**Background**

Builders of medium-voltage motor drives need a high-power switch that turns on and off by light: an IGCT thyristor module with its gate driver board attached. It is clamped between two coolers in a converter stack, inside a dry, locked cabinet. The whole unit floats at high voltage. When it fails, it is exchanged whole.

**Goals**

- Work on a 2.8 kV DC link with 4 kV peaks, carry 380 A mean and turn off 1,000 A.
- Pass about 1.2 kW of heat to the two coolers.
- Stay gas-tight through 80 K temperature swings.
- Bear 25 N pressed on the middle of any edge while plugs are fitted.

**Constraints**

- Volume: 3,000 a year. This is a premium product; reliability outweighs cost.
- Clamp: standard disc-cell seat, faces 63 mm across and 26 mm apart, centring holes 3.5 mm wide and 2.5 mm deep, 20 kN.
- Tie rods: one stands 106 mm from the cell axis on each side, and needs 27 mm clear radius.
- Envelope: 220 x 270 x 65 mm. Mass: under 1.4 kg.
- Wafer, bought: 67 mm across, 0.54 mm thick. It needs 6 to 15 MPa on its main contacts, the cathode contact being 52 mm across. Its gate contact is a ring of 58 mm mean diameter and needs 150 to 450 N. At turn-off the whole current must leave through the gate within about 1 µs.
- Insulation from anode to all other metal outside: 12 mm through air, 33 mm over surfaces.
- Connections: an isolated, current-limited 20 V supply on a two-pole plug of 5.08 mm pitch; 1 mm plastic fibre to IEC 60793-2-40 A4a, with a 2.2 mm jacket.
- The maker packages power semiconductors in small series. It has simple press tools but no progressive dies, and its board line places parts on one face only.

# The design

**Twenty nanohenries**

The hardest line in the brief is the turn-off. I have 20 V to move 1,000 A into the gate circuit in 1 µs, so the loop may hold no more than 20 V x 1 µs / 1,000 A = 20 nH. A close pair of wires has roughly half a microhenry per metre, so 40 mm of cable uses it all up. A separate driver box is out. The board has to surround the cell, and the current has to enter the cell all round.

So the cell gets two flat terminals, one for the gate and one for the cathode, with four tabs each. The tabs alternate every 45° on a 106 mm circle, so each gate tab has a return path on both sides. They pass through notches in the board's window and bear on its underside. M3 screws come from below into nuts soldered on the top face, where the board line can place them. Tab, screw, land and nut share one potential, so no screw needs an insulating bush.

**Where the board can go**

The board needs about 45,000 mm², window included. As a disc round the cell that would be 239 mm across: wider than the 220 mm allowed, and into the tie rods. I make it 200 x 238 mm and offset it, 77 mm to one side of the axis and 161 mm to the other. The waist is 152 mm, cut by 30 mm radii centred on the rods.

The capacitor bank stands along the long edges: eleven cans of 1,500 µF and eight of 3,300 µF, 42.9 mF together. At the wafer's rated 1,100 A a can supplies about 58 A on average. Fewer cans 50 mm tall would reach 70 mm above the anode face, over the limit; with 35.5 mm cans the top is at 55.9 mm. They are 35 V types on a 20 V rail. The nearest can is over 83 mm from the axis, which leaves room for the cathode cooler. Foam pads and polyester strips tie each row together, so a knock is not left to one can's leads.

An aluminium tray under the board would be stiffer, but even 2 mm thick it adds 0.21 kg to a 1.25 kg unit and breaks the mass limit. The tabs carry the board instead. The cathode flange is therefore 1 mm phosphor bronze, which keeps more strength than copper through the brazing furnace. The gate terminal is 0.5 mm copper.

**The clamped stack**

Pole, molybdenum disc, wafer, disc and pole add up to 11 + 2.4 + 0.54 + 1.4 + 10.66 = 26 mm. The poles are solid copper. If half the heat leaves through the anode's 56 mm neck, it loses 600 W x 0.011 m / (390 W/mK x 0.00246 m²), or about 7 K. Molybdenum lies between copper and silicon because its expansion is much nearer to silicon's. On the cathode side, 20 kN over the 51.4 mm that remains inside the stem's chamfer is 9.6 MPa. The wafer is thin and hardly spreads the force, so the wider anode disc feels nearly the same pressure over that area.

The gate contact must not depend on that clamp. A Kovar ring with a land 0.5 mm wide sits on the wafer round the cathode stem, and a disc spring under the cathode pole's shoulder presses it down. Between the spring's seat and the cathode lid there is only 2.5 mm, which rules out coils. At 0.4 mm deflection the disc-spring formula gives about 310 N. A copper collar joins the ring to the gate terminal, and sixteen spiral slots let the terminal follow the spring. Mica 0.8 mm thick and a PTFE sleeve with a 1.5 mm wall hold off the 20 V between gate and cathode.

**Keeping 20 kN off the ceramic**

The housing must seal but must not share the clamp force, and copper grows more than alumina. Each pole therefore joins the ceramic through a 0.4 mm Kovar lid with a fold 2.5 mm deep. A flat lid would pass the movement straight into the brazed joints.

Surface distance is the next problem. Between the two lids there is at most 22 mm of height, so a plain wall cannot reach 33 mm. Three ribs, 4.5 mm deep, bring the 16.5 mm insulator to over 38 mm. A silicone ring moulded on the wafer covers its edge inside, and centres the gate ring and the anode disc.

The wafer cannot see brazing heat, so the last joint is a weld. The anode lid and a rim brazed to the ceramic end in matching 88 mm lips, and the weld runs round their edge, 4 mm outside the brazed joint.

**Making three thousand**

- Poles are turned from bar, then lapped and nickel plated after brazing.
- Lids and tabbed terminals are laser-cut blanks formed in simple press tools, with holes and outline finished after forming. This avoids progressive dies and asks for round bends.
- Rim, collar, backing ring and molybdenum discs are flat laser work; the discs are then lapped and coated with ruthenium.
- The ceramics are pressed, fired and ground on the braze faces. The insulator's ribs are machined before firing and have rounded edges.
- Gate ring and sleeve are turned from tube.
- Two nylon clips guide the fibre. They are injection moulded, because a sprung tongue with barbs would take too much machining.
- The disc spring is cut from strip, coned in a press tool and hardened.
- Mica, pads, ties and labels are cut from sheet.

I buy the wafer, capacitors, supply header, fibre receiver with its plug, nuts, washers and screws.

**From furnace to board**

Rim, ceramics, gate terminal, cathode lid, cathode flange and cathode pole are brazed in one firing, in a jig that pins all eight tab holes. The anode pole is brazed to its lid separately. The housing then stands on its cathode and is filled from the open end: spring, backing ring, mica, then the collar, spot welded with the spring held down. Sleeve, gate ring, cathode disc, wafer and anode disc follow. The anode lid is welded on under nitrogen with the poles clamped. Last, the finished board is lowered over the cathode and the eight screws are tightened crosswise from below.

**What holds and what is still open**

- Envelope: met, 200 x 242.5 x 55.9 mm with the dust plug, against 220 x 270 x 65 mm.
- Mass: met by estimate, 1.25 kg against 1.4 kg; the drawn parts come to about 1.15 kg, which leaves 0.1 kg for the driver circuit. That is not drawn, and its parts have to be weighed before release.
- Clamp seat: met, 63 mm faces 26 mm apart with 3.5 x 2.5 mm holes.
- Tie rods: met, 30 mm clear radius where 27 mm is needed.
- Wafer pressure: met on average, 9.4 MPa (6 to 15 allowed) over the 52 mm cathode contact; how evenly it spreads is to be tested.
- Gate force: met at 310 N; I estimate 220 to 385 N over the tolerances, within 150 to 450 N.
- Insulation: met. The shortest air path, from the anode lip to a cathode screw head, is 13.2 mm (12 needed); the surface path is over 38 mm (33 needed).
- 4 kV peaks and 1,000 A turn-off: the wafer is rated 4.5 kV and 1,100 A. Whether it holds the link's 2.8 kV DC permanently is not shown; its maker has to confirm that. Turn-off within 1 µs depends on the finished loop and is to be tested.
- 380 A mean and 1.2 kW: I estimate 420 A; to be tested on coolers.
- 80 K swings: I estimate up to 250 MPa in the folds against a yield of 345 MPa; to be tested with a leak test. Fatigue is still to be worked out, once the buyer says how many swings.
- 25 N on an edge: I estimate that the tabs bear 30 N at the far edge; to be tested.
- Supply and fibre: the connections are met by the bought header and receiver; switching by light depends on the driver circuit, which is not drawn here, and is to be tested.
- Cost: not costed.

Some weak spots stay open. Anyone leaning on the board will bend the tabs, so the unit has to travel in foam that supports it; to bear leaning in the cabinet, the cathode flange must be thicker. Out of the clamp, the gate spring lifts the anode lid by an estimated 0.15 mm, so the cell must be tested clamped. The board has no fuse and relies on the supply's current limit; if the buyer's figure is too high for the board, a fuse must be added. And an exchange means drawing the tie rods out of the waist; I have to ask the buyer whether the stack allows it.

design.py (build123d, millimetres) builds the pieces and their assembly, and ends with product, the parts list, where each made piece names the folder of its shop programs. Its other words: joins: how the copies of a body hold; flexible: thin and springy; order: each copy with the way it comes from, and how far; stands: false if it is held, hung or bolted down; mounted: what a wall, door or bench holds; part_of: the larger machine; in_place: wound, tied or threaded where it sits; yearly: how many are made in a year; spec: the ratings, loads, sizes and flows of such a product; tools: tool points with their payload; fills: oil, gas, sand, potting or vacuum in a vessel, not drawn.

FILE: design.py
"""Gate-commutated thyristor in a ceramic press-pack, screwed into its gate unit. Cathode up."""
import math

from build123d import *


# Poles: standard disc cell, faces 63 across and 26 apart, centre holes 3.5
POLE_D, CELL_H, CENTRE_HOLE_D = 63, 26, 3.5
CENTRE_HOLE_DEPTH = 2.5
POLE_CHAMFER, POLE_ROOT_R = 0.3, 0.2
POLE_HEAD, NECK_D, STEM_D = 2, 56, 52  # a lid is brazed under each head, round the neck; the cathode ends in a stem
ANODE_H = 11

# Wafer stack
WAFER_D, WAFER_T = 67, 0.54
ANODE_DISC_T, CATHODE_DISC_T = 2.4, 1.4
CONTACT_D = 60  # anode disc and gate ring
EDGE_RING_H = 4.5
PLAY = 0.2  # on the diameter, between pieces that centre each other

# Gate contact
SLEEVE_WALL, SLEEVE_SWELL = 1.5, 0.8  # hot PTFE grows by 0.7 across
GATE_LAND = 0.5
COLLAR_D = 64.8
MICA_D, BACKING_D, SEAT_T = 62, 60.4, 0.8  # the mica stands out past the steel
SPRING_D, SPRING_T, SPRING_CONE, SPRING_SQUEEZE = 59.2, 0.8, 0.7, 0.4  # drawn free, into both seats: it presses with 310 N
SLOTS, SLOT_W, SLOT_RADII, SLOT_SWEEP = 16, 0.6, (32.9, 35.3), 30  # spiral spokes let the terminal follow the spring

# Housing
SHEET, GATE_T, TAB_T = 0.4, 0.5, 1  # lids and weld rim, gate terminal, cathode flange
BRAZE = 0.05  # foil in each joint
FOLD_START, FOLD_SLANT = 32.4, 0.6  # the lids' expansion fold makes a groove round each pole
FOLD_H, FOLD_R = 2.5, 0.8
LIP_D = 88  # the closing weld stands 4 clear of the ceramic
CERAMIC_D = 80
BORE_D, INSULATOR_H, GATE_INSULATOR_H = 72, 16.5, 3.5
CERAMIC_CHAMFER = 0.3
RIBS, RIB_D, RIB_T, RIB_PITCH, RIB_FIRST, RIB_R = 3, 89, 2, 4, 3, 0.9  # 38 of creepage
FLANGE_D, FLANGE_HOLE_D, BEND_R = 76.6, 65.6, 1
CATHODE_STEP_R, GATE_STEP_R = (41.6, 42.3), (44.8, 45.4)  # at the top and the foot of a tab's step
TAB_ANGLE, BOLT_R, BOLTS = 19, 53, 8
TAB_END, TAB_CORNER_R, TAB_HOLE_D = 57, 1, 4

# Board
BOARD_TOP, BOARD_BOTTOM, BOARD_W, HEAD_W = 77, -161, 200, 190
BOARD_T = 2
WAIST, WAIST_R, BOARD_CORNER_R = 152, 30, 4
WINDOW_D, NOTCH_R, NOTCH_ANGLE, ROUTER_R = 84, 47, 20.5, 0.8
LAND_END = 58  # the bare contact lands reach past the tabs
WASHER_D, WASHER_BORE, WASHER_T = 7, 3.2, 0.6  # conical washer DIN 6796, drawn pressed flat
NUT_D, NUT_H = 6, 1.5  # solder nut M3
NUT_SHANK_D, NUT_SHANK, NUT_HOLE_D = 4.2, 1.4, 4.4
SPARE_HOLES = [(-59, -67, 2), (59, -67, 2), (94, -36.5, 3)]  # x, y, diameter
SQUARE_PAD_AT, SQUARE_PAD_HOLE_D = (60, -154.3), 3.2

# Capacitor bank: can (diameter, height), and rows of (x, first y, count)
SMALL_CAN, SMALL_PITCH = (16, 25), 17
LARGE_CAN, LARGE_PITCH = (18, 35.5), 20
SMALL_ROWS = [(-85, 68.5, 3), (85, 68.5, 3), (-88.5, -38, 3), (88.5, -55, 2)]
LARGE_ROWS = [(-86.5, -90, 4), (86.5, -90, 4)]
CAN_LIP, CAN_RECESS = 1.8, 0.3
LEAD_PITCH, LEAD_D, LEAD_HOLE_D, LEAD_L = 7.5, 0.8, 1.2, 3.3
PAD_INSET, PAD_T = 2.5, 0.5
TIE_W, TIE_OVERHANG, FILM_T, FILM_CORNER_R = 10, 4, 0.2, 0.5

# Fibre clip; lengths run from its back toward its mouth
CLIP_X, CLIP_Y = 72.5, -104.5
CLIP_L, CLIP_W, CLIP_H, CLIP_WALL, CLIP_BASE, CLIP_DRAFT = 46.5, 8, 13, 2, 4.5, 1
CLIP_ARM, CLIP_TONGUE_END, CLIP_NOSE_W, CLIP_NOSE_L, CLIP_BEND_R = 42, 23, 5, 6, 1.8
FIBRE_D = 2.2  # jacket of 1 mm plastic fibre, IEC 60793-2-40 A4a
GROOVE_W, GROOVE_H, BARB_L, BARB_LAND, BARB_GAP = 2.4, 1.7, 3, 0.5, 0.3  # under the tongue's tip
CLIP_ARCHES, CLIP_ARCH_H = [(4, 10), (29, 40)], 2.5
CLIP_SCREWS, CLIP_PILOT_D, CLIP_HOLE_D = (13, 20), 1.6, 2.2
CLIP_SCREW_D, CLIP_SCREW_L = 2, 6  # two diameters deep in the clip
CLIP_POCKETS, CLIP_POCKET_W = [(16.5, 2), (43, 3)], 4  # middle and length

# Two-pole pluggable header, pitch 5.08, and latching receiver for 1 mm plastic fibre
HEADER_AT, HEADER_SIZE, HEADER_WALL, HEADER_PITCH = (84, -33), (8.6, 12.2, 12), 0.9, 5.08
RECEIVER_AT, RECEIVER_W, RECEIVER_H = (45, -144), 10.2, 7.6
RECEIVER_BACK, RECEIVER_FRONT, RECEIVER_JAWS = 2.8, -10.4, -16
RECEIVER_PITCH, PIN_HOLE_D = 2.54, 1.4
PORT_D, PORT_Z, PORT_DEPTH = 3.8, 4, 5
PLUG_HEAD_D, PLUG_HEAD_L = 6.5, 5.5

# Labels, unprinted: (length, width), place
TYPE_LABEL, TYPE_LABEL_AT = (83, 4.8), (-32.7, 74)
STATUS_LABEL, STATUS_LABEL_AT = (62, 4.6), (-43.2, 68.6)
SERIAL_LABEL, SERIAL_LABEL_AT = (28, 5), (60, 45)
SQUARE_LABEL, WARNING_LABEL_AT, TEST_LABEL_AT = (7.8, 7), (-70.2, 0.5), (-70.2, -7)
BATCH_LABEL, BATCH_LABEL_AT = (30.5, 4), (7.3, -158.7)
LABEL_CORNER_R = 1.2

# Heights above the anode face
Z_BOARD = 18
Z_PARTS = Z_BOARD + BOARD_T
Z_CATHODE_FLANGE = CELL_H - POLE_HEAD
Z_DIAPHRAGM = Z_CATHODE_FLANGE - BRAZE
Z_GATE_INSULATOR = Z_DIAPHRAGM - SHEET - BRAZE - GATE_INSULATOR_H
Z_GATE = Z_GATE_INSULATOR - BRAZE - GATE_T
Z_INSULATOR = Z_GATE - BRAZE - INSULATOR_H
Z_RIM = Z_INSULATOR - BRAZE - SHEET
Z_WAFER = ANODE_H + ANODE_DISC_T
Z_CATHODE_DISC = Z_WAFER + WAFER_T
Z_STEM = Z_CATHODE_DISC + CATHODE_DISC_T
Z_COLLAR = Z_GATE - GATE_T
Z_SEAT = Z_GATE + 2 * SEAT_T
Z_SHOULDER = Z_SEAT + SPRING_T + SPRING_CONE - SPRING_SQUEEZE

# A pole's steps: diameter, and how far from the face it ends
ANODE_STEPS = [(POLE_D, POLE_HEAD), (NECK_D, ANODE_H)]
CATHODE_STEPS = [(POLE_D, POLE_HEAD), (NECK_D, CELL_H - Z_SHOULDER), (STEM_D, CELL_H - Z_STEM)]
LID_HOLE_D = NECK_D + PLAY  # the neck grows tight in it at brazing heat
FOLD_END = (BORE_D - PLAY - SHEET) / 2
FOLD = [(FOLD_START, 0), (FOLD_START + FOLD_SLANT, FOLD_H), (FOLD_END, FOLD_H), (FOLD_END, 0)]
RIM_BORE = BORE_D - PLAY + 2 * FOLD_R
STEM_HOLE_D = STEM_D + PLAY
SPRING_BORE = STEM_D + 2 * POLE_ROOT_R
SLEEVE_D = STEM_HOLE_D + 2 * SLEEVE_WALL
SLEEVE_H = Z_GATE - Z_CATHODE_DISC - PLAY
GATE_BORE = SLEEVE_D + SLEEVE_SWELL
GATE_RING_H = Z_COLLAR - Z_CATHODE_DISC
GATE_BEVEL = (CONTACT_D - GATE_BORE) / 4 - GATE_LAND / 2
TERMINAL_BORE = MICA_D + 2 * PLAY  # spring, backing ring and mica go in through it
CATHODE_RISE, GATE_RISE = Z_BOARD - TAB_T - Z_CATHODE_FLANGE, Z_BOARD - GATE_T - Z_GATE
CATHODE_TAB, GATE_TAB = list(zip(CATHODE_STEP_R, (0, CATHODE_RISE))), list(zip(GATE_STEP_R, (0, GATE_RISE)))


def polar(radius, angle):
    return radius * math.cos(math.radians(angle)), radius * math.sin(math.radians(angle))


def can_places(rows, pitch):
    return [(x, y - k * pitch) for x, y, count in rows for k in range(count)]


BOLT_ANGLES = [k * 360 / BOLTS for k in range(BOLTS)]
BOLT_PLACES = [polar(BOLT_R, angle) for angle in BOLT_ANGLES]
WASHER_PLACES = [(x, y, Z_BOARD - (TAB_T, GATE_T)[k % 2]) for k, (x, y) in enumerate(BOLT_PLACES)]
SMALL_PLACES, LARGE_PLACES = can_places(SMALL_ROWS, SMALL_PITCH), can_places(LARGE_ROWS, LARGE_PITCH)
CLIP_SCREW_PLACES = [(x, CLIP_Y + y) for x in (-CLIP_X, CLIP_X) for y in CLIP_SCREWS]
CAN_PINS = [(-LEAD_PITCH / 2, 0), (LEAD_PITCH / 2, 0)]
HEADER_PINS = [(0, -HEADER_PITCH / 2), (0, HEADER_PITCH / 2)]
RECEIVER_PINS = [(x * RECEIVER_PITCH, y * RECEIVER_PITCH) for x, y in
                 [(1.5, 0), (0.5, 0), (-0.5, 0), (-1.5, 0), (-1.5, -3), (1.5, -3)]]
SLOT_POINTS = [polar(SLOT_RADII[0], 0), polar(sum(SLOT_RADII) / 2, SLOT_SWEEP / 2), polar(SLOT_RADII[1], SLOT_SWEEP)]
UP = (Align.CENTER, Align.CENTER, Align.MIN)
DOWN = (Align.CENTER, Align.CENTER, Align.MAX)


def ring(outside, bore, height, edge=0):
    with BuildPart() as part:
        with BuildSketch():
            Circle(outside / 2)
            if bore:
                Circle(bore / 2, mode=Mode.SUBTRACT)
        extrude(amount=height)
        if edge:
            chamfer(part.edges().filter_by(GeomType.CIRCLE), edge)
    return part.part


def wedge(reach, angle):
    """Corners of a sector along +x, cut off square."""
    half = reach * math.tan(math.radians(angle / 2))
    return (0, 0), (reach, -half), (reach, half)


def dish(corners, radius, thickness, bend_r):
    """A round sheet whose middle lies on z = 0, pressed up or down through corners (radius, rise)."""
    with BuildPart() as part:
        with BuildSketch(Plane.XZ):
            with BuildLine():
                path = [(0, 0), *corners, (radius, corners[-1][1])]
                FilletPolyline([(r, z + thickness / 2) for r, z in path], radius=bend_r + thickness / 2)
            trace(line_width=thickness)
        revolve(axis=Axis.Z)
    return part.part


def lid(across):
    """Its fold lets the copper pole grow and shift against the ceramic; the fold's outer wall is its spigot in the bore."""
    with BuildPart() as part:
        add(dish(FOLD, across / 2, SHEET, FOLD_R))
        Hole(LID_HOLE_D / 2)
    return part.part


def tabbed_flange(outside, bore, step, thickness):
    """A flat ring with four tabs that step down to the board's underside."""
    with BuildPart() as part:
        add(dish(step, TAB_END + 2, thickness, BEND_R))
        with BuildSketch() as outline:
            Circle(outside / 2)
            with PolarLocations(0, BOLTS // 2):
                Polygon(*wedge(TAB_END, TAB_ANGLE), align=None)
            fillet(outline.vertices(), TAB_CORNER_R)
            Circle(bore / 2, mode=Mode.SUBTRACT)
            with PolarLocations(BOLT_R, BOLTS // 2):
                Circle(TAB_HOLE_D / 2, mode=Mode.SUBTRACT)
        extrude(amount=CELL_H, both=True, mode=Mode.INTERSECT)
    return part.part


def pole(steps):
    """The outer face lies on z = 0; the last step points at the wafer."""
    with BuildPart() as part:
        for across, end in steps:
            Cylinder(across / 2, end, align=UP)
        face, *shoulders, tip = part.edges().filter_by(GeomType.CIRCLE).group_by(Axis.Z)
        fillet([edges.sort_by(SortBy.RADIUS)[0] for edges in shoulders], POLE_ROOT_R)
        chamfer(face + tip, POLE_CHAMFER)
        Cylinder(CENTRE_HOLE_D / 2, CENTRE_HOLE_DEPTH, align=UP, mode=Mode.SUBTRACT)
    return part.part


def make_anode_pole():
    return pole(ANODE_STEPS)


def make_cathode_pole():
    return pole(CATHODE_STEPS)


def make_anode_flange():
    return lid(LIP_D)


def make_cathode_diaphragm():
    return lid(CERAMIC_D)


def make_cathode_flange():
    """Lies on the diaphragm's border, outside the seal. It returns the gate current and carries the board."""
    return tabbed_flange(FLANGE_D, FLANGE_HOLE_D, CATHODE_TAB, TAB_T)


def make_gate_terminal():
    spiral = ThreePointArc(*SLOT_POINTS)
    with BuildPart() as part:
        add(tabbed_flange(CERAMIC_D, TERMINAL_BORE, GATE_TAB, GATE_T))
        with BuildSketch():
            with PolarLocations(0, SLOTS):
                SlotArc(spiral, SLOT_W)
        extrude(amount=GATE_T, mode=Mode.SUBTRACT)
    return part.part


def make_weld_rim():
    return ring(LIP_D, RIM_BORE, SHEET)


def make_insulator():
    with BuildPart() as part:
        add(ring(CERAMIC_D, BORE_D, INSULATOR_H, CERAMIC_CHAMFER))
        with Locations([(0, 0, RIB_FIRST + k * RIB_PITCH - RIB_T / 2) for k in range(RIBS)]):
            Cylinder(RIB_D / 2, RIB_T, align=UP)
        fillet(part.edges().filter_by(GeomType.CIRCLE).filter_by_position(Axis.Z, 1, INSULATOR_H - 1)
               .filter_by(lambda edge: edge.radius > BORE_D / 2 + 1), RIB_R)
        Hole(BORE_D / 2)
    return part.part


def make_gate_insulator():
    return ring(CERAMIC_D, BORE_D, GATE_INSULATOR_H, CERAMIC_CHAMFER)


def make_anode_disc():
    return ring(CONTACT_D, 0, ANODE_DISC_T)


def make_cathode_disc():
    return ring(STEM_D, 0, CATHODE_DISC_T)


def make_wafer():
    return ring(WAFER_D, 0, WAFER_T)  # without its edge bevel and cathode fingers


def make_edge_ring():
    """Covers the wafer's edge, centres it in the bore, and centres the gate ring and the anode disc on it."""
    inner, outer = (CONTACT_D + PLAY) / 2, (BORE_D - PLAY) / 2
    with BuildPart() as part:
        with BuildSketch(Plane.XZ):
            with Locations(((inner + outer) / 2, WAFER_T / 2)):
                RectangleRounded(outer - inner, EDGE_RING_H, 0.5)
        revolve(axis=Axis.Z)
        add(make_wafer(), mode=Mode.SUBTRACT)
    return part.part


def make_gate_ring():
    with BuildPart() as part:
        add(ring(CONTACT_D, GATE_BORE, GATE_RING_H))
        chamfer(part.faces().sort_by(Axis.Z)[0].edges(), GATE_BEVEL)
    return part.part


def make_gate_collar():
    """Bridges from the gate terminal to the gate ring, and shuts the spring in."""
    return ring(COLLAR_D, GATE_BORE, GATE_T)


def make_sleeve():
    return ring(SLEEVE_D, STEM_HOLE_D, SLEEVE_H)


def make_mica_washer():
    return ring(MICA_D, STEM_HOLE_D, SEAT_T)


def make_backing_ring():
    return ring(BACKING_D, STEM_HOLE_D, SEAT_T)


def make_gate_spring():
    """A disc spring: its inner edge bears on the cathode pole's shoulder, its outer edge stands over the gate ring."""
    inner, outer = SPRING_BORE / 2, SPRING_D / 2
    with BuildPart() as part:
        with BuildSketch(Plane.XZ):
            Polygon((inner, 0), (outer, SPRING_CONE), (outer, SPRING_CONE + SPRING_T), (inner, SPRING_T), align=None)
        revolve(axis=Axis.Z)
    return part.part


def board_outline():
    with BuildSketch() as window:
        with PolarLocations(0, BOLTS):
            Polygon(*wedge(TAB_END, NOTCH_ANGLE), align=None)
        Circle(NOTCH_R, mode=Mode.INTERSECT)
        Circle(WINDOW_D / 2)
        fillet(window.vertices(), ROUTER_R)
    with BuildSketch() as outline:
        Rectangle(HEAD_W, BOARD_TOP, align=(Align.CENTER, Align.MIN))
        Rectangle(BOARD_W, -BOARD_BOTTOM, align=(Align.CENTER, Align.MAX))
        with PolarLocations(WAIST / 2 + WAIST_R, 2):  # room for the stack's tie rods
            Circle(WAIST_R, mode=Mode.SUBTRACT)
        fillet(outline.vertices(), BOARD_CORNER_R)
        add(window.sketch, mode=Mode.SUBTRACT)
    return outline.sketch


def make_board():
    outline = board_outline()
    with BuildPart() as part:
        with BuildSketch():
            add(outline)
            for places, pins, d in [(BOLT_PLACES, [(0, 0)], NUT_HOLE_D), (CLIP_SCREW_PLACES, [(0, 0)], CLIP_HOLE_D),
                                    (SMALL_PLACES + LARGE_PLACES, CAN_PINS, LEAD_HOLE_D),
                                    ([HEADER_AT], HEADER_PINS, PIN_HOLE_D), ([RECEIVER_AT], RECEIVER_PINS, PIN_HOLE_D)]:
                with Locations(places), Locations(pins):
                    Circle(d / 2, mode=Mode.SUBTRACT)
            for x, y, d in SPARE_HOLES + [(*SQUARE_PAD_AT, SQUARE_PAD_HOLE_D)]:
                with Locations((x, y)):
                    Circle(d / 2, mode=Mode.SUBTRACT)
        extrude(amount=BOARD_T)
    return part.part


def clip_cores():
    """Pockets and pilot holes in the clip's feet, and the fibre's groove, which is formed through a window in the base."""
    with BuildPart() as part:
        with BuildSketch():
            for y, length in CLIP_POCKETS:
                with Locations((0, y)):
                    RectangleRounded(CLIP_POCKET_W, length, 0.5)
        extrude(amount=CLIP_ARCH_H, taper=CLIP_DRAFT)
        with BuildSketch(Plane.XY.offset(CLIP_BASE + GROOVE_H)):
            with Locations((0, CLIP_TONGUE_END + BARB_L / 2)):
                Rectangle(GROOVE_W, BARB_L + 2 * BARB_GAP)
        extrude(amount=-CLIP_BASE - GROOVE_H, taper=-CLIP_DRAFT)
        with BuildSketch():
            with Locations([(0, y) for y in CLIP_SCREWS]):
                Circle(CLIP_PILOT_D / 2)
        extrude(amount=CLIP_BASE + BARB_GAP, taper=CLIP_DRAFT / 2)
    return part.part


def make_fibre_clip():
    """A base on three feet, and an arm whose nose folds back into a sprung tongue.

    The fibre lies along the clip. Pushed in from the side, it lifts the tongue by a ramp and snaps between two square
    barbs; lifting the nose frees it. It runs out at the mouth, and passes the back in an S-bend of radius 35.
    """
    middle = CLIP_WALL / 2
    top, nose, tongue = CLIP_H - middle, CLIP_ARM - middle, CLIP_BASE + FIBRE_D + middle
    with BuildPart() as part:
        with BuildSketch(Plane.YZ):
            with BuildLine():
                FilletPolyline((middle, CLIP_WALL), (middle, top), (nose, top), (nose, tongue), (CLIP_TONGUE_END, tongue),
                               radius=CLIP_BEND_R)
            trace(line_width=CLIP_WALL)
            with Locations((CLIP_TONGUE_END, CLIP_BASE + BARB_GAP)):
                Rectangle(BARB_L, FIBRE_D, align=Align.MIN)
            Rectangle(CLIP_L, CLIP_BASE, align=Align.MIN)
            for start, end in CLIP_ARCHES:
                with Locations((start, 0)):
                    Trapezoid(end - start, CLIP_ARCH_H, 55, align=Align.MIN, mode=Mode.SUBTRACT)
            fillet(vertices().filter_by_position(Axis.Y, CLIP_ARCH_H - 0.1, CLIP_BASE + 0.1).filter_by(lambda v: v.X > 1), 1)
        extrude(amount=CLIP_W / 2, taper=CLIP_DRAFT)
        with BuildSketch(Plane.XZ.offset(-CLIP_TONGUE_END)):
            with Locations((0, CLIP_BASE)):
                Polygon((GROOVE_W / 2 + BARB_LAND, BARB_GAP), (CLIP_W / 2, BARB_GAP), (CLIP_W / 2, FIBRE_D), align=None)
        extrude(amount=-BARB_L, mode=Mode.SUBTRACT)
        with BuildSketch(Plane.XY.offset(CLIP_BASE + GROOVE_H)):
            with Locations((CLIP_W / 2, CLIP_ARM - CLIP_NOSE_L)):
                Polygon((0, 0), (0, 2 * CLIP_NOSE_L), (CLIP_NOSE_W - CLIP_W, 2 * CLIP_NOSE_L), align=None)
        extrude(amount=CLIP_H, mode=Mode.SUBTRACT)
        mirror(about=Plane.YZ)
        add(clip_cores(), mode=Mode.SUBTRACT)
    return part.part


def make_pad(can):
    return ring(can[0] - 2 * PAD_INSET, 0, PAD_T)


def make_label(size, corner_r=LABEL_CORNER_R):
    with BuildPart() as part:
        with BuildSketch():
            RectangleRounded(*size, corner_r)
        extrude(amount=FILM_T)
    return part.part


def make_tie(count, pitch):
    return make_label((TIE_W, (count - 1) * pitch + 2 * TIE_OVERHANG), FILM_CORNER_R)


# Bought parts


def make_capacitor(can):
    radius, height = can[0] / 2, can[1]
    with BuildPart() as part:
        Cylinder(radius, height, align=UP)
        fillet(part.edges().filter_by(GeomType.CIRCLE), 1)
        with Locations((0, 0, 3.5)):
            Torus(radius + 0.6, 1.2, mode=Mode.SUBTRACT)  # the bead that holds the bung
        with Locations((0, 0, height)):
            Hole(radius - CAN_LIP, CAN_RECESS)
        with Locations(CAN_PINS):
            Cylinder(LEAD_D / 2, LEAD_L, align=DOWN)
    return part.part


def make_header():
    width, length, height = HEADER_SIZE
    floor = 3.5
    with BuildPart() as part:
        Box(width, length, height, align=UP)
        with BuildSketch(Plane.XY.offset(floor)):
            with Locations((HEADER_WALL / 2, 0)):
                Rectangle(width - 3 * HEADER_WALL, length - 2 * HEADER_WALL)
            with Locations((HEADER_WALL + 2 - width / 2, 0)), Locations(HEADER_PINS):
                Circle(2)  # scallops and ribs key the plug
            with Locations((0, length / 2 - HEADER_WALL)), GridLocations(2.4, 0, 2, 1):
                Rectangle(0.8, 1.6, mode=Mode.SUBTRACT)
        extrude(amount=height, mode=Mode.SUBTRACT)
        with Locations((0, 0, -LEAD_L)), Locations(HEADER_PINS):
            Cylinder(0.6, LEAD_L + height - 1.5, align=UP)
    return part.part


def make_receiver():
    side = RECEIVER_W / 2
    with BuildPart() as part:
        with BuildSketch():
            Polygon((0, RECEIVER_BACK), (0, RECEIVER_FRONT), (side - 1.2, RECEIVER_FRONT), (side - 1.4, RECEIVER_JAWS + 2.5),
                    (side - 2.8, RECEIVER_JAWS), (side - 1.6, RECEIVER_JAWS), (side - 0.2, RECEIVER_JAWS + 2.5),
                    (side, RECEIVER_FRONT), (side, RECEIVER_BACK), align=None)
            mirror(about=Plane.YZ)
            with Locations((side, -6.5)):
                Rectangle(3.6, 1.2)  # tongue and groove for ganging
            with Locations((-side, -6.5)):
                Rectangle(3.6, 1.3, mode=Mode.SUBTRACT)
        extrude(amount=RECEIVER_H)
        with Locations((0, RECEIVER_FRONT + 1.6, RECEIVER_H)):
            Box(RECEIVER_W - 2, 1.2, 1.6, mode=Mode.SUBTRACT)
        with Locations(Plane.XZ.offset(-RECEIVER_FRONT)), Locations((0, PORT_Z)):
            Hole(PORT_D / 2, PORT_DEPTH)
        with Locations(RECEIVER_PINS):
            Cylinder(0.4, LEAD_L, align=DOWN)
    return part.part


def make_dust_plug():
    """Along +z from the floor of the receiver's port."""
    stem = PORT_DEPTH + RECEIVER_FRONT - RECEIVER_JAWS
    with BuildPart() as part:
        with Locations((0, 0, stem)):
            Cylinder(PLUG_HEAD_D / 2, PLUG_HEAD_L, align=UP)
        fillet(part.edges().sort_by(Axis.Z)[-1], 1.2)
        Cylinder(PORT_D / 2 + 0.04, stem, align=UP)
    return part.part


def make_solder_nut():
    with BuildPart() as part:
        Cylinder(NUT_D / 2, NUT_H, align=UP)
        chamfer(part.edges().sort_by(Axis.Z)[-1], 0.2)
        Cylinder(NUT_SHANK_D / 2, NUT_SHANK, align=DOWN)
        Hole(1.5)
    return part.part


def make_pan_screw(d, length, head_d, head_h, point):
    with BuildPart() as part:
        Cylinder(head_d / 2, head_h, align=UP)
        fillet(part.edges().sort_by(Axis.Z)[-1], head_h / 2)
        Cylinder(d / 2, length, align=DOWN)
        chamfer(part.edges().sort_by(Axis.Z)[0], point)
        with BuildSketch(Plane.XY.offset(head_h)):
            Rectangle(d, d / 5)
            Rectangle(d / 5, d)
        extrude(amount=-head_h / 2, mode=Mode.SUBTRACT)
    return part.part


def tie_places(rows, pitch, can, count):
    z = Z_PARTS + can[1] - CAN_RECESS + PAD_T
    return [Location((x, y - (n - 1) * pitch / 2, z)) for x, y, n in rows if n == count]


if __name__ == "__main__":
    clip, nut = make_fibre_clip(), make_solder_nut()
    washer = ring(WASHER_D, WASHER_BORE, WASHER_T)
    tab_screw, clip_screw = make_pan_screw(3, 6, 5.6, 2.4, 0.35), make_pan_screw(CLIP_SCREW_D, CLIP_SCREW_L, 4, 1.6, 0.2)
    small_can, large_can = make_capacitor(SMALL_CAN), make_capacitor(LARGE_CAN)
    small_pad, large_pad = make_pad(SMALL_CAN), make_pad(LARGE_CAN)
    short_tie, middle_tie, long_tie = make_tie(2, SMALL_PITCH), make_tie(3, SMALL_PITCH), make_tie(4, LARGE_PITCH)
    port = (RECEIVER_AT[0], RECEIVER_AT[1] + RECEIVER_FRONT + PORT_DEPTH, Z_PARTS + PORT_Z)
    over = (180, 0, 0)
    assembly = Compound(children=[
        Location((0, 0, 0)) * make_anode_pole(),  # Anode pole-1
        Location((0, 0, POLE_HEAD + BRAZE)) * make_anode_flange(),  # Anode flange-1
        Location((0, 0, Z_RIM)) * make_weld_rim(),  # Weld rim-1
        Location((0, 0, Z_INSULATOR)) * make_insulator(),  # Insulator-1
        Location((0, 0, Z_GATE), 360 / BOLTS) * make_gate_terminal(),  # Gate terminal-1
        Location((0, 0, Z_GATE_INSULATOR)) * make_gate_insulator(),  # Gate insulator-1
        Location((0, 0, Z_DIAPHRAGM), over) * make_cathode_diaphragm(),  # Cathode diaphragm-1
        Location((0, 0, Z_CATHODE_FLANGE)) * make_cathode_flange(),  # Cathode flange-1
        Location((0, 0, CELL_H), over) * make_cathode_pole(),  # Cathode pole-1
        Location((0, 0, ANODE_H)) * make_anode_disc(),  # Anode disc-1
        Location((0, 0, Z_WAFER)) * make_wafer(),  # Wafer-1
        Location((0, 0, Z_WAFER)) * make_edge_ring(),  # Edge ring-1
        Location((0, 0, Z_CATHODE_DISC)) * make_cathode_disc(),  # Cathode disc-1
        Location((0, 0, Z_CATHODE_DISC)) * make_sleeve(),  # Sleeve-1
        Location((0, 0, Z_CATHODE_DISC)) * make_gate_ring(),  # Gate ring-1
        Location((0, 0, Z_COLLAR)) * make_gate_collar(),  # Gate collar-1
        Location((0, 0, Z_GATE)) * make_mica_washer(),  # Mica washer-1
        Location((0, 0, Z_GATE + SEAT_T)) * make_backing_ring(),  # Backing ring-1
        Location((0, 0, Z_SHOULDER + SPRING_SQUEEZE / 2), over) * make_gate_spring(),  # Gate spring-1
        Location((0, 0, Z_BOARD)) * make_board(),  # Board-1
        *[Location((x, y, Z_PARTS)) * nut for x, y in BOLT_PLACES],  # Solder nut
        *[Location(place, over) * washer for place in WASHER_PLACES],  # Spring washer
        *[Location((x, y, z - WASHER_T), over) * tab_screw for x, y, z in WASHER_PLACES],  # Tab screw
        *[Location((x, y, Z_PARTS)) * small_can for x, y in SMALL_PLACES],  # Small capacitor
        *[Location((x, y, Z_PARTS)) * large_can for x, y in LARGE_PLACES],  # Large capacitor
        *[Location((x, y, Z_PARTS + SMALL_CAN[1] - CAN_RECESS)) * small_pad for x, y in SMALL_PLACES],  # Small pad
        *[Location((x, y, Z_PARTS + LARGE_CAN[1] - CAN_RECESS)) * large_pad for x, y in LARGE_PLACES],  # Large pad
        *[place * short_tie for place in tie_places(SMALL_ROWS, SMALL_PITCH, SMALL_CAN, 2)],  # Short tie
        *[place * middle_tie for place in tie_places(SMALL_ROWS, SMALL_PITCH, SMALL_CAN, 3)],  # Middle tie
        *[place * long_tie for place in tie_places(LARGE_ROWS, LARGE_PITCH, LARGE_CAN, 4)],  # Long tie
        *[Location((x, CLIP_Y, Z_PARTS)) * clip for x in (-CLIP_X, CLIP_X)],  # Fibre clip
        *[Location((x, y, Z_BOARD), over) * clip_screw for x, y in CLIP_SCREW_PLACES],  # Clip screw
        Location((*HEADER_AT, Z_PARTS)) * make_header(),  # Supply header-1
        Location((*RECEIVER_AT, Z_PARTS)) * make_receiver(),  # Fibre receiver-1
        Location(port, (90, 0, 0)) * make_dust_plug(),  # Dust plug-1
        Location((*TYPE_LABEL_AT, Z_PARTS)) * make_label(TYPE_LABEL),  # Type label-1
        Location((*STATUS_LABEL_AT, Z_PARTS)) * make_label(STATUS_LABEL),  # Status label-1
        Location((*SERIAL_LABEL_AT, Z_PARTS)) * make_label(SERIAL_LABEL),  # Serial label-1
        Location((*WARNING_LABEL_AT, Z_PARTS)) * make_label(SQUARE_LABEL),  # Warning label-1
        Location((*TEST_LABEL_AT, Z_PARTS)) * make_label(SQUARE_LABEL),  # Test label-1
        Location((*BATCH_LABEL_AT, Z_PARTS)) * make_label(BATCH_LABEL, FILM_CORNER_R),  # Batch label-1
    ])


def copies(name, count):
    return [f"{name}-{k + 1}" for k in range(count)]


def from_above(*names):
    return {"put": list(names), "from": [0, 0, 1], "travel": 60}


def from_below(*names):
    return {"put": list(names), "from": [0, 0, -1], "travel": 60}


NUTS = copies("Solder nut", BOLTS)
CANS = copies("Small capacitor", len(SMALL_PLACES)) + copies("Large capacitor", len(LARGE_PLACES))
PADS = copies("Small pad", len(SMALL_PLACES)) + copies("Large pad", len(LARGE_PLACES))
TIES = copies("Middle tie", 3) + copies("Short tie", 1) + copies("Long tie", 2)
TIE_OF_PAD = [tie for tie, (_, _, count) in zip(TIES, SMALL_ROWS + LARGE_ROWS) for _ in range(count)]
LABELS = ["Type label-1", "Status label-1", "Serial label-1", "Warning label-1", "Test label-1", "Batch label-1"]
HOUSING = ["Weld rim-1", "Insulator-1", "Gate terminal-1", "Gate insulator-1", "Cathode diaphragm-1", "Cathode flange-1"]

product = {
    "name": "IGCT thyristor module with gate driver board",
    "yearly": 3000,
    "pieces": {
        "Anode pole": {"folder": "anode_pole", "material": "copper OFHC", "finish": "nickel"},
        "Cathode pole": {"folder": "cathode_pole", "material": "copper OFHC", "finish": "nickel"},
        "Anode flange": {"folder": "anode_flange", "material": "nickel alloy Kovar", "finish": "nickel"},
        "Cathode diaphragm": {"folder": "cathode_diaphragm", "material": "nickel alloy Kovar", "finish": "nickel"},
        "Cathode flange": {"folder": "cathode_flange", "material": "phosphor bronze", "finish": "nickel"},
        "Gate terminal": {"folder": "gate_terminal", "material": "copper OFHC", "finish": "nickel"},
        "Weld rim": {"folder": "weld_rim", "material": "nickel alloy Kovar", "finish": "nickel"},
        "Insulator": {"folder": "insulator", "material": "ceramic Al2O3", "finish": "white ceramic"},
        "Gate insulator": {"folder": "gate_insulator", "material": "ceramic Al2O3", "finish": "white ceramic"},
        "Anode disc": {"folder": "anode_disc", "material": "molybdenum", "finish": "steel"},
        "Cathode disc": {"folder": "cathode_disc", "material": "molybdenum", "finish": "steel"},
        "Edge ring": {"folder": "edge_ring", "material": "silicone", "finish": "#9c2a1c rubber"},
        "Sleeve": {"folder": "sleeve", "material": "PTFE", "finish": "white plastic"},
        "Gate ring": {"folder": "gate_ring", "material": "nickel alloy Kovar", "finish": "nickel"},
        "Gate collar": {"folder": "gate_collar", "material": "copper OFHC", "finish": "copper"},
        "Mica washer": {"folder": "mica_washer", "material": "mica sheet", "finish": "#b9a988 plastic"},
        "Backing ring": {"folder": "backing_ring", "material": "stainless steel 304", "finish": "stainless steel"},
        "Gate spring": {"folder": "gate_spring", "material": "stainless steel 420", "finish": "stainless steel", "flexible": True},
        "Board": {"folder": "board", "material": "FR4", "finish": "#14694a plastic"},
        "Fibre clip": {"folder": "fibre_clip", "material": "PA6 V0", "finish": "#e9e6d8 plastic"},
        "Small pad": {"folder": "small_pad", "material": "foam", "finish": "#ddd8b0 plastic"},
        "Large pad": {"folder": "large_pad", "material": "foam", "finish": "#ddd8b0 plastic"},
        "Short tie": {"folder": "short_tie", "material": "polyester film", "finish": "clear"},
        "Middle tie": {"folder": "middle_tie", "material": "polyester film", "finish": "clear"},
        "Long tie": {"folder": "long_tie", "material": "polyester film", "finish": "clear"},
        "Type label": {"folder": "type_label", "material": "polyester film", "finish": "white plastic"},
        "Status label": {"folder": "status_label", "material": "polyester film", "finish": "white plastic"},
        "Serial label": {"folder": "serial_label", "material": "polyester film", "finish": "white plastic"},
        "Warning label": {"folder": "square_label", "material": "polyester film", "finish": "#eeb510 plastic"},
        "Test label": {"folder": "square_label", "material": "polyester film", "finish": "#ddd8b0 plastic"},
        "Batch label": {"folder": "batch_label", "material": "polyester film", "finish": "black plastic"},
        "Wafer": {"bought": "GCT thyristor wafer 67 mm, 4.5 kV 1100 A", "material": "crystal silicon", "finish": "aluminium", "grams": 4.4},
        "Small capacitor": {"bought": "electrolytic capacitor 1500 uF 35 V 105 C, 16 x 25", "finish": "black plastic", "inside": "aluminium", "grams": 8},
        "Large capacitor": {"bought": "electrolytic capacitor 3300 uF 35 V 105 C, 18 x 35.5", "finish": "black plastic", "inside": "aluminium", "grams": 13},
        "Supply header": {"bought": "pluggable terminal header 5.08, 2 poles, upright, 12 A", "finish": "#d9662b plastic", "grams": 1.2},
        "Fibre receiver": {"bought": "fibre-optic receiver for 1 mm plastic fibre, 10 MBd, 5 V", "finish": "#77777d plastic", "grams": 1.2},
        "Dust plug": {"bought": "dust plug for a plastic-fibre port", "material": "rubber", "finish": "#9a9ca2 rubber", "grams": 0.4},
        "Solder nut": {"bought": "surface-mount solder nut M3, 6 x 1.5, tinned", "material": "steel", "finish": "steel", "grams": 0.3,
                       "threads": [{"male": False, "d": 3, "pitch": 0.5, "from": [0, 0, NUT_H], "to": [0, 0, -NUT_SHANK]}]},
        "Spring washer": {"bought": "conical spring washer DIN 6796 for M3", "material": "spring steel", "finish": "zinc steel", "grams": 0.15},
        "Tab screw": {"bought": "ISO7045 M3x6"},
        "Clip screw": {"bought": "thread-forming screw for plastics 2 x 6, pan head, blunt", "material": "steel", "finish": "zinc steel", "grams": 0.25,
                       "threads": [{"male": True, "d": CLIP_SCREW_D, "pitch": -0.9, "from": [0, 0, 0], "to": [0, 0, -CLIP_SCREW_L]}]},
    },
    "joins": [
        *[[lower, upper, "braze"] for lower, upper in zip(HOUSING, HOUSING[1:])],
        ["Anode pole-1", "Anode flange-1", "braze"],
        ["Cathode pole-1", "Cathode diaphragm-1", "braze"],
        ["Gate collar-1", "Gate terminal-1", "weld"],  # a laser spot at each spoke, with the gate spring held down
        ["Anode flange-1", "Weld rim-1", "weld"],  # the one closing weld: by laser round the edge of both lips, under nitrogen, poles clamped
        ["Edge ring-1", "Wafer-1", "overmould"],
        *[[part, "Board-1", "solder"] for part in NUTS + CANS + ["Supply header-1", "Fibre receiver-1"]],
        ["Dust plug-1", "Fibre receiver-1", "press"],
        *[[pad, can, "glue"] for pad, can in zip(PADS, CANS)],
        *[[tie, pad, "glue"] for tie, pad in zip(TIE_OF_PAD, PADS)],
        *[[label, "Board-1", "glue"] for label in LABELS],
    ],
    "order": [
        # One firing, in a graphite jig that centres rings and pole within 0.05 and pins all eight tab holes
        {"group": "housing", "steps": [{"put": HOUSING[:1]}, *map(from_above, HOUSING[1:]), from_above("Cathode pole-1")]},
        {"group": "anode lid", "steps": [{"put": ["Anode pole-1"]}, from_above("Anode flange-1")]},
        {"group": "wafer", "steps": [{"put": ["Wafer-1"]}, {"put": ["Edge ring-1"], "in_place": "poured"}]},  # compression moulded on
        {"group": "gate unit", "steps": [
            {"put": ["Board-1"]},
            from_above(*NUTS),
            from_above("Supply header-1", "Fibre receiver-1", *CANS),
            {"put": ["Dust plug-1"], "from": [0, -1, 0], "travel": 20},
            from_above(*copies("Fibre clip", 2)),
            from_below(*copies("Clip screw", len(CLIP_SCREW_PLACES))),
            from_above(*PADS), from_above(*TIES), from_above(*LABELS)]},
        {"put": ["@housing"]},  # it stands on its cathode, and is filled through the weld rim
        *map(from_below, ["Gate spring-1", "Backing ring-1", "Mica washer-1", "Gate collar-1", "Sleeve-1",
                          "Gate ring-1", "Cathode disc-1", "@wafer", "Anode disc-1", "@anode lid"]),
        from_above("@gate unit"),
        from_below(*copies("Spring washer", BOLTS)),
        from_below(*copies("Tab screw", BOLTS)),  # crosswise, to 0.6 N m; each lies at the potential of its own tab and land
    ],
    "fills": [{"in": "Insulator-1", "of": "nitrogen gas", "litres": 0.015}],
    "stands": False,
    "mounted": ["Anode pole-1"],
    "part_of": "clamped converter stack",
    "spec": {
        "mates": [["Anode pole-1", "disc 63"], ["Cathode pole-1", "disc 63"],
                  ["Supply header-1", "pluggable 5.08"], ["Fibre receiver-1", "plastic fibre port"]],
        "swap": {"pull": [0, -1, 0], "grip": "Board-1", "release": "stack clamp, with its tie rods drawn out of the waist", "live": False, "tools": True},
        # Blocking voltage, mean current, switching rate and 10 ms surge; the gate unit has its own regulated,
        # current-limited 20 V DC supply
        "volts": 4500, "amps": 420, "hz": 500, "ka": 9, "watts_lost": 1200, "cooling": "coolers clamped on both poles",
        "ip": 0, "size": [BOARD_W, 243, 56], "grams": 1250,
        "loads": [{"on": "Cathode pole-1", "newtons": 20000, "way": [0, 0, -1], "at": [0, 0, CELL_H]}],
    },
}
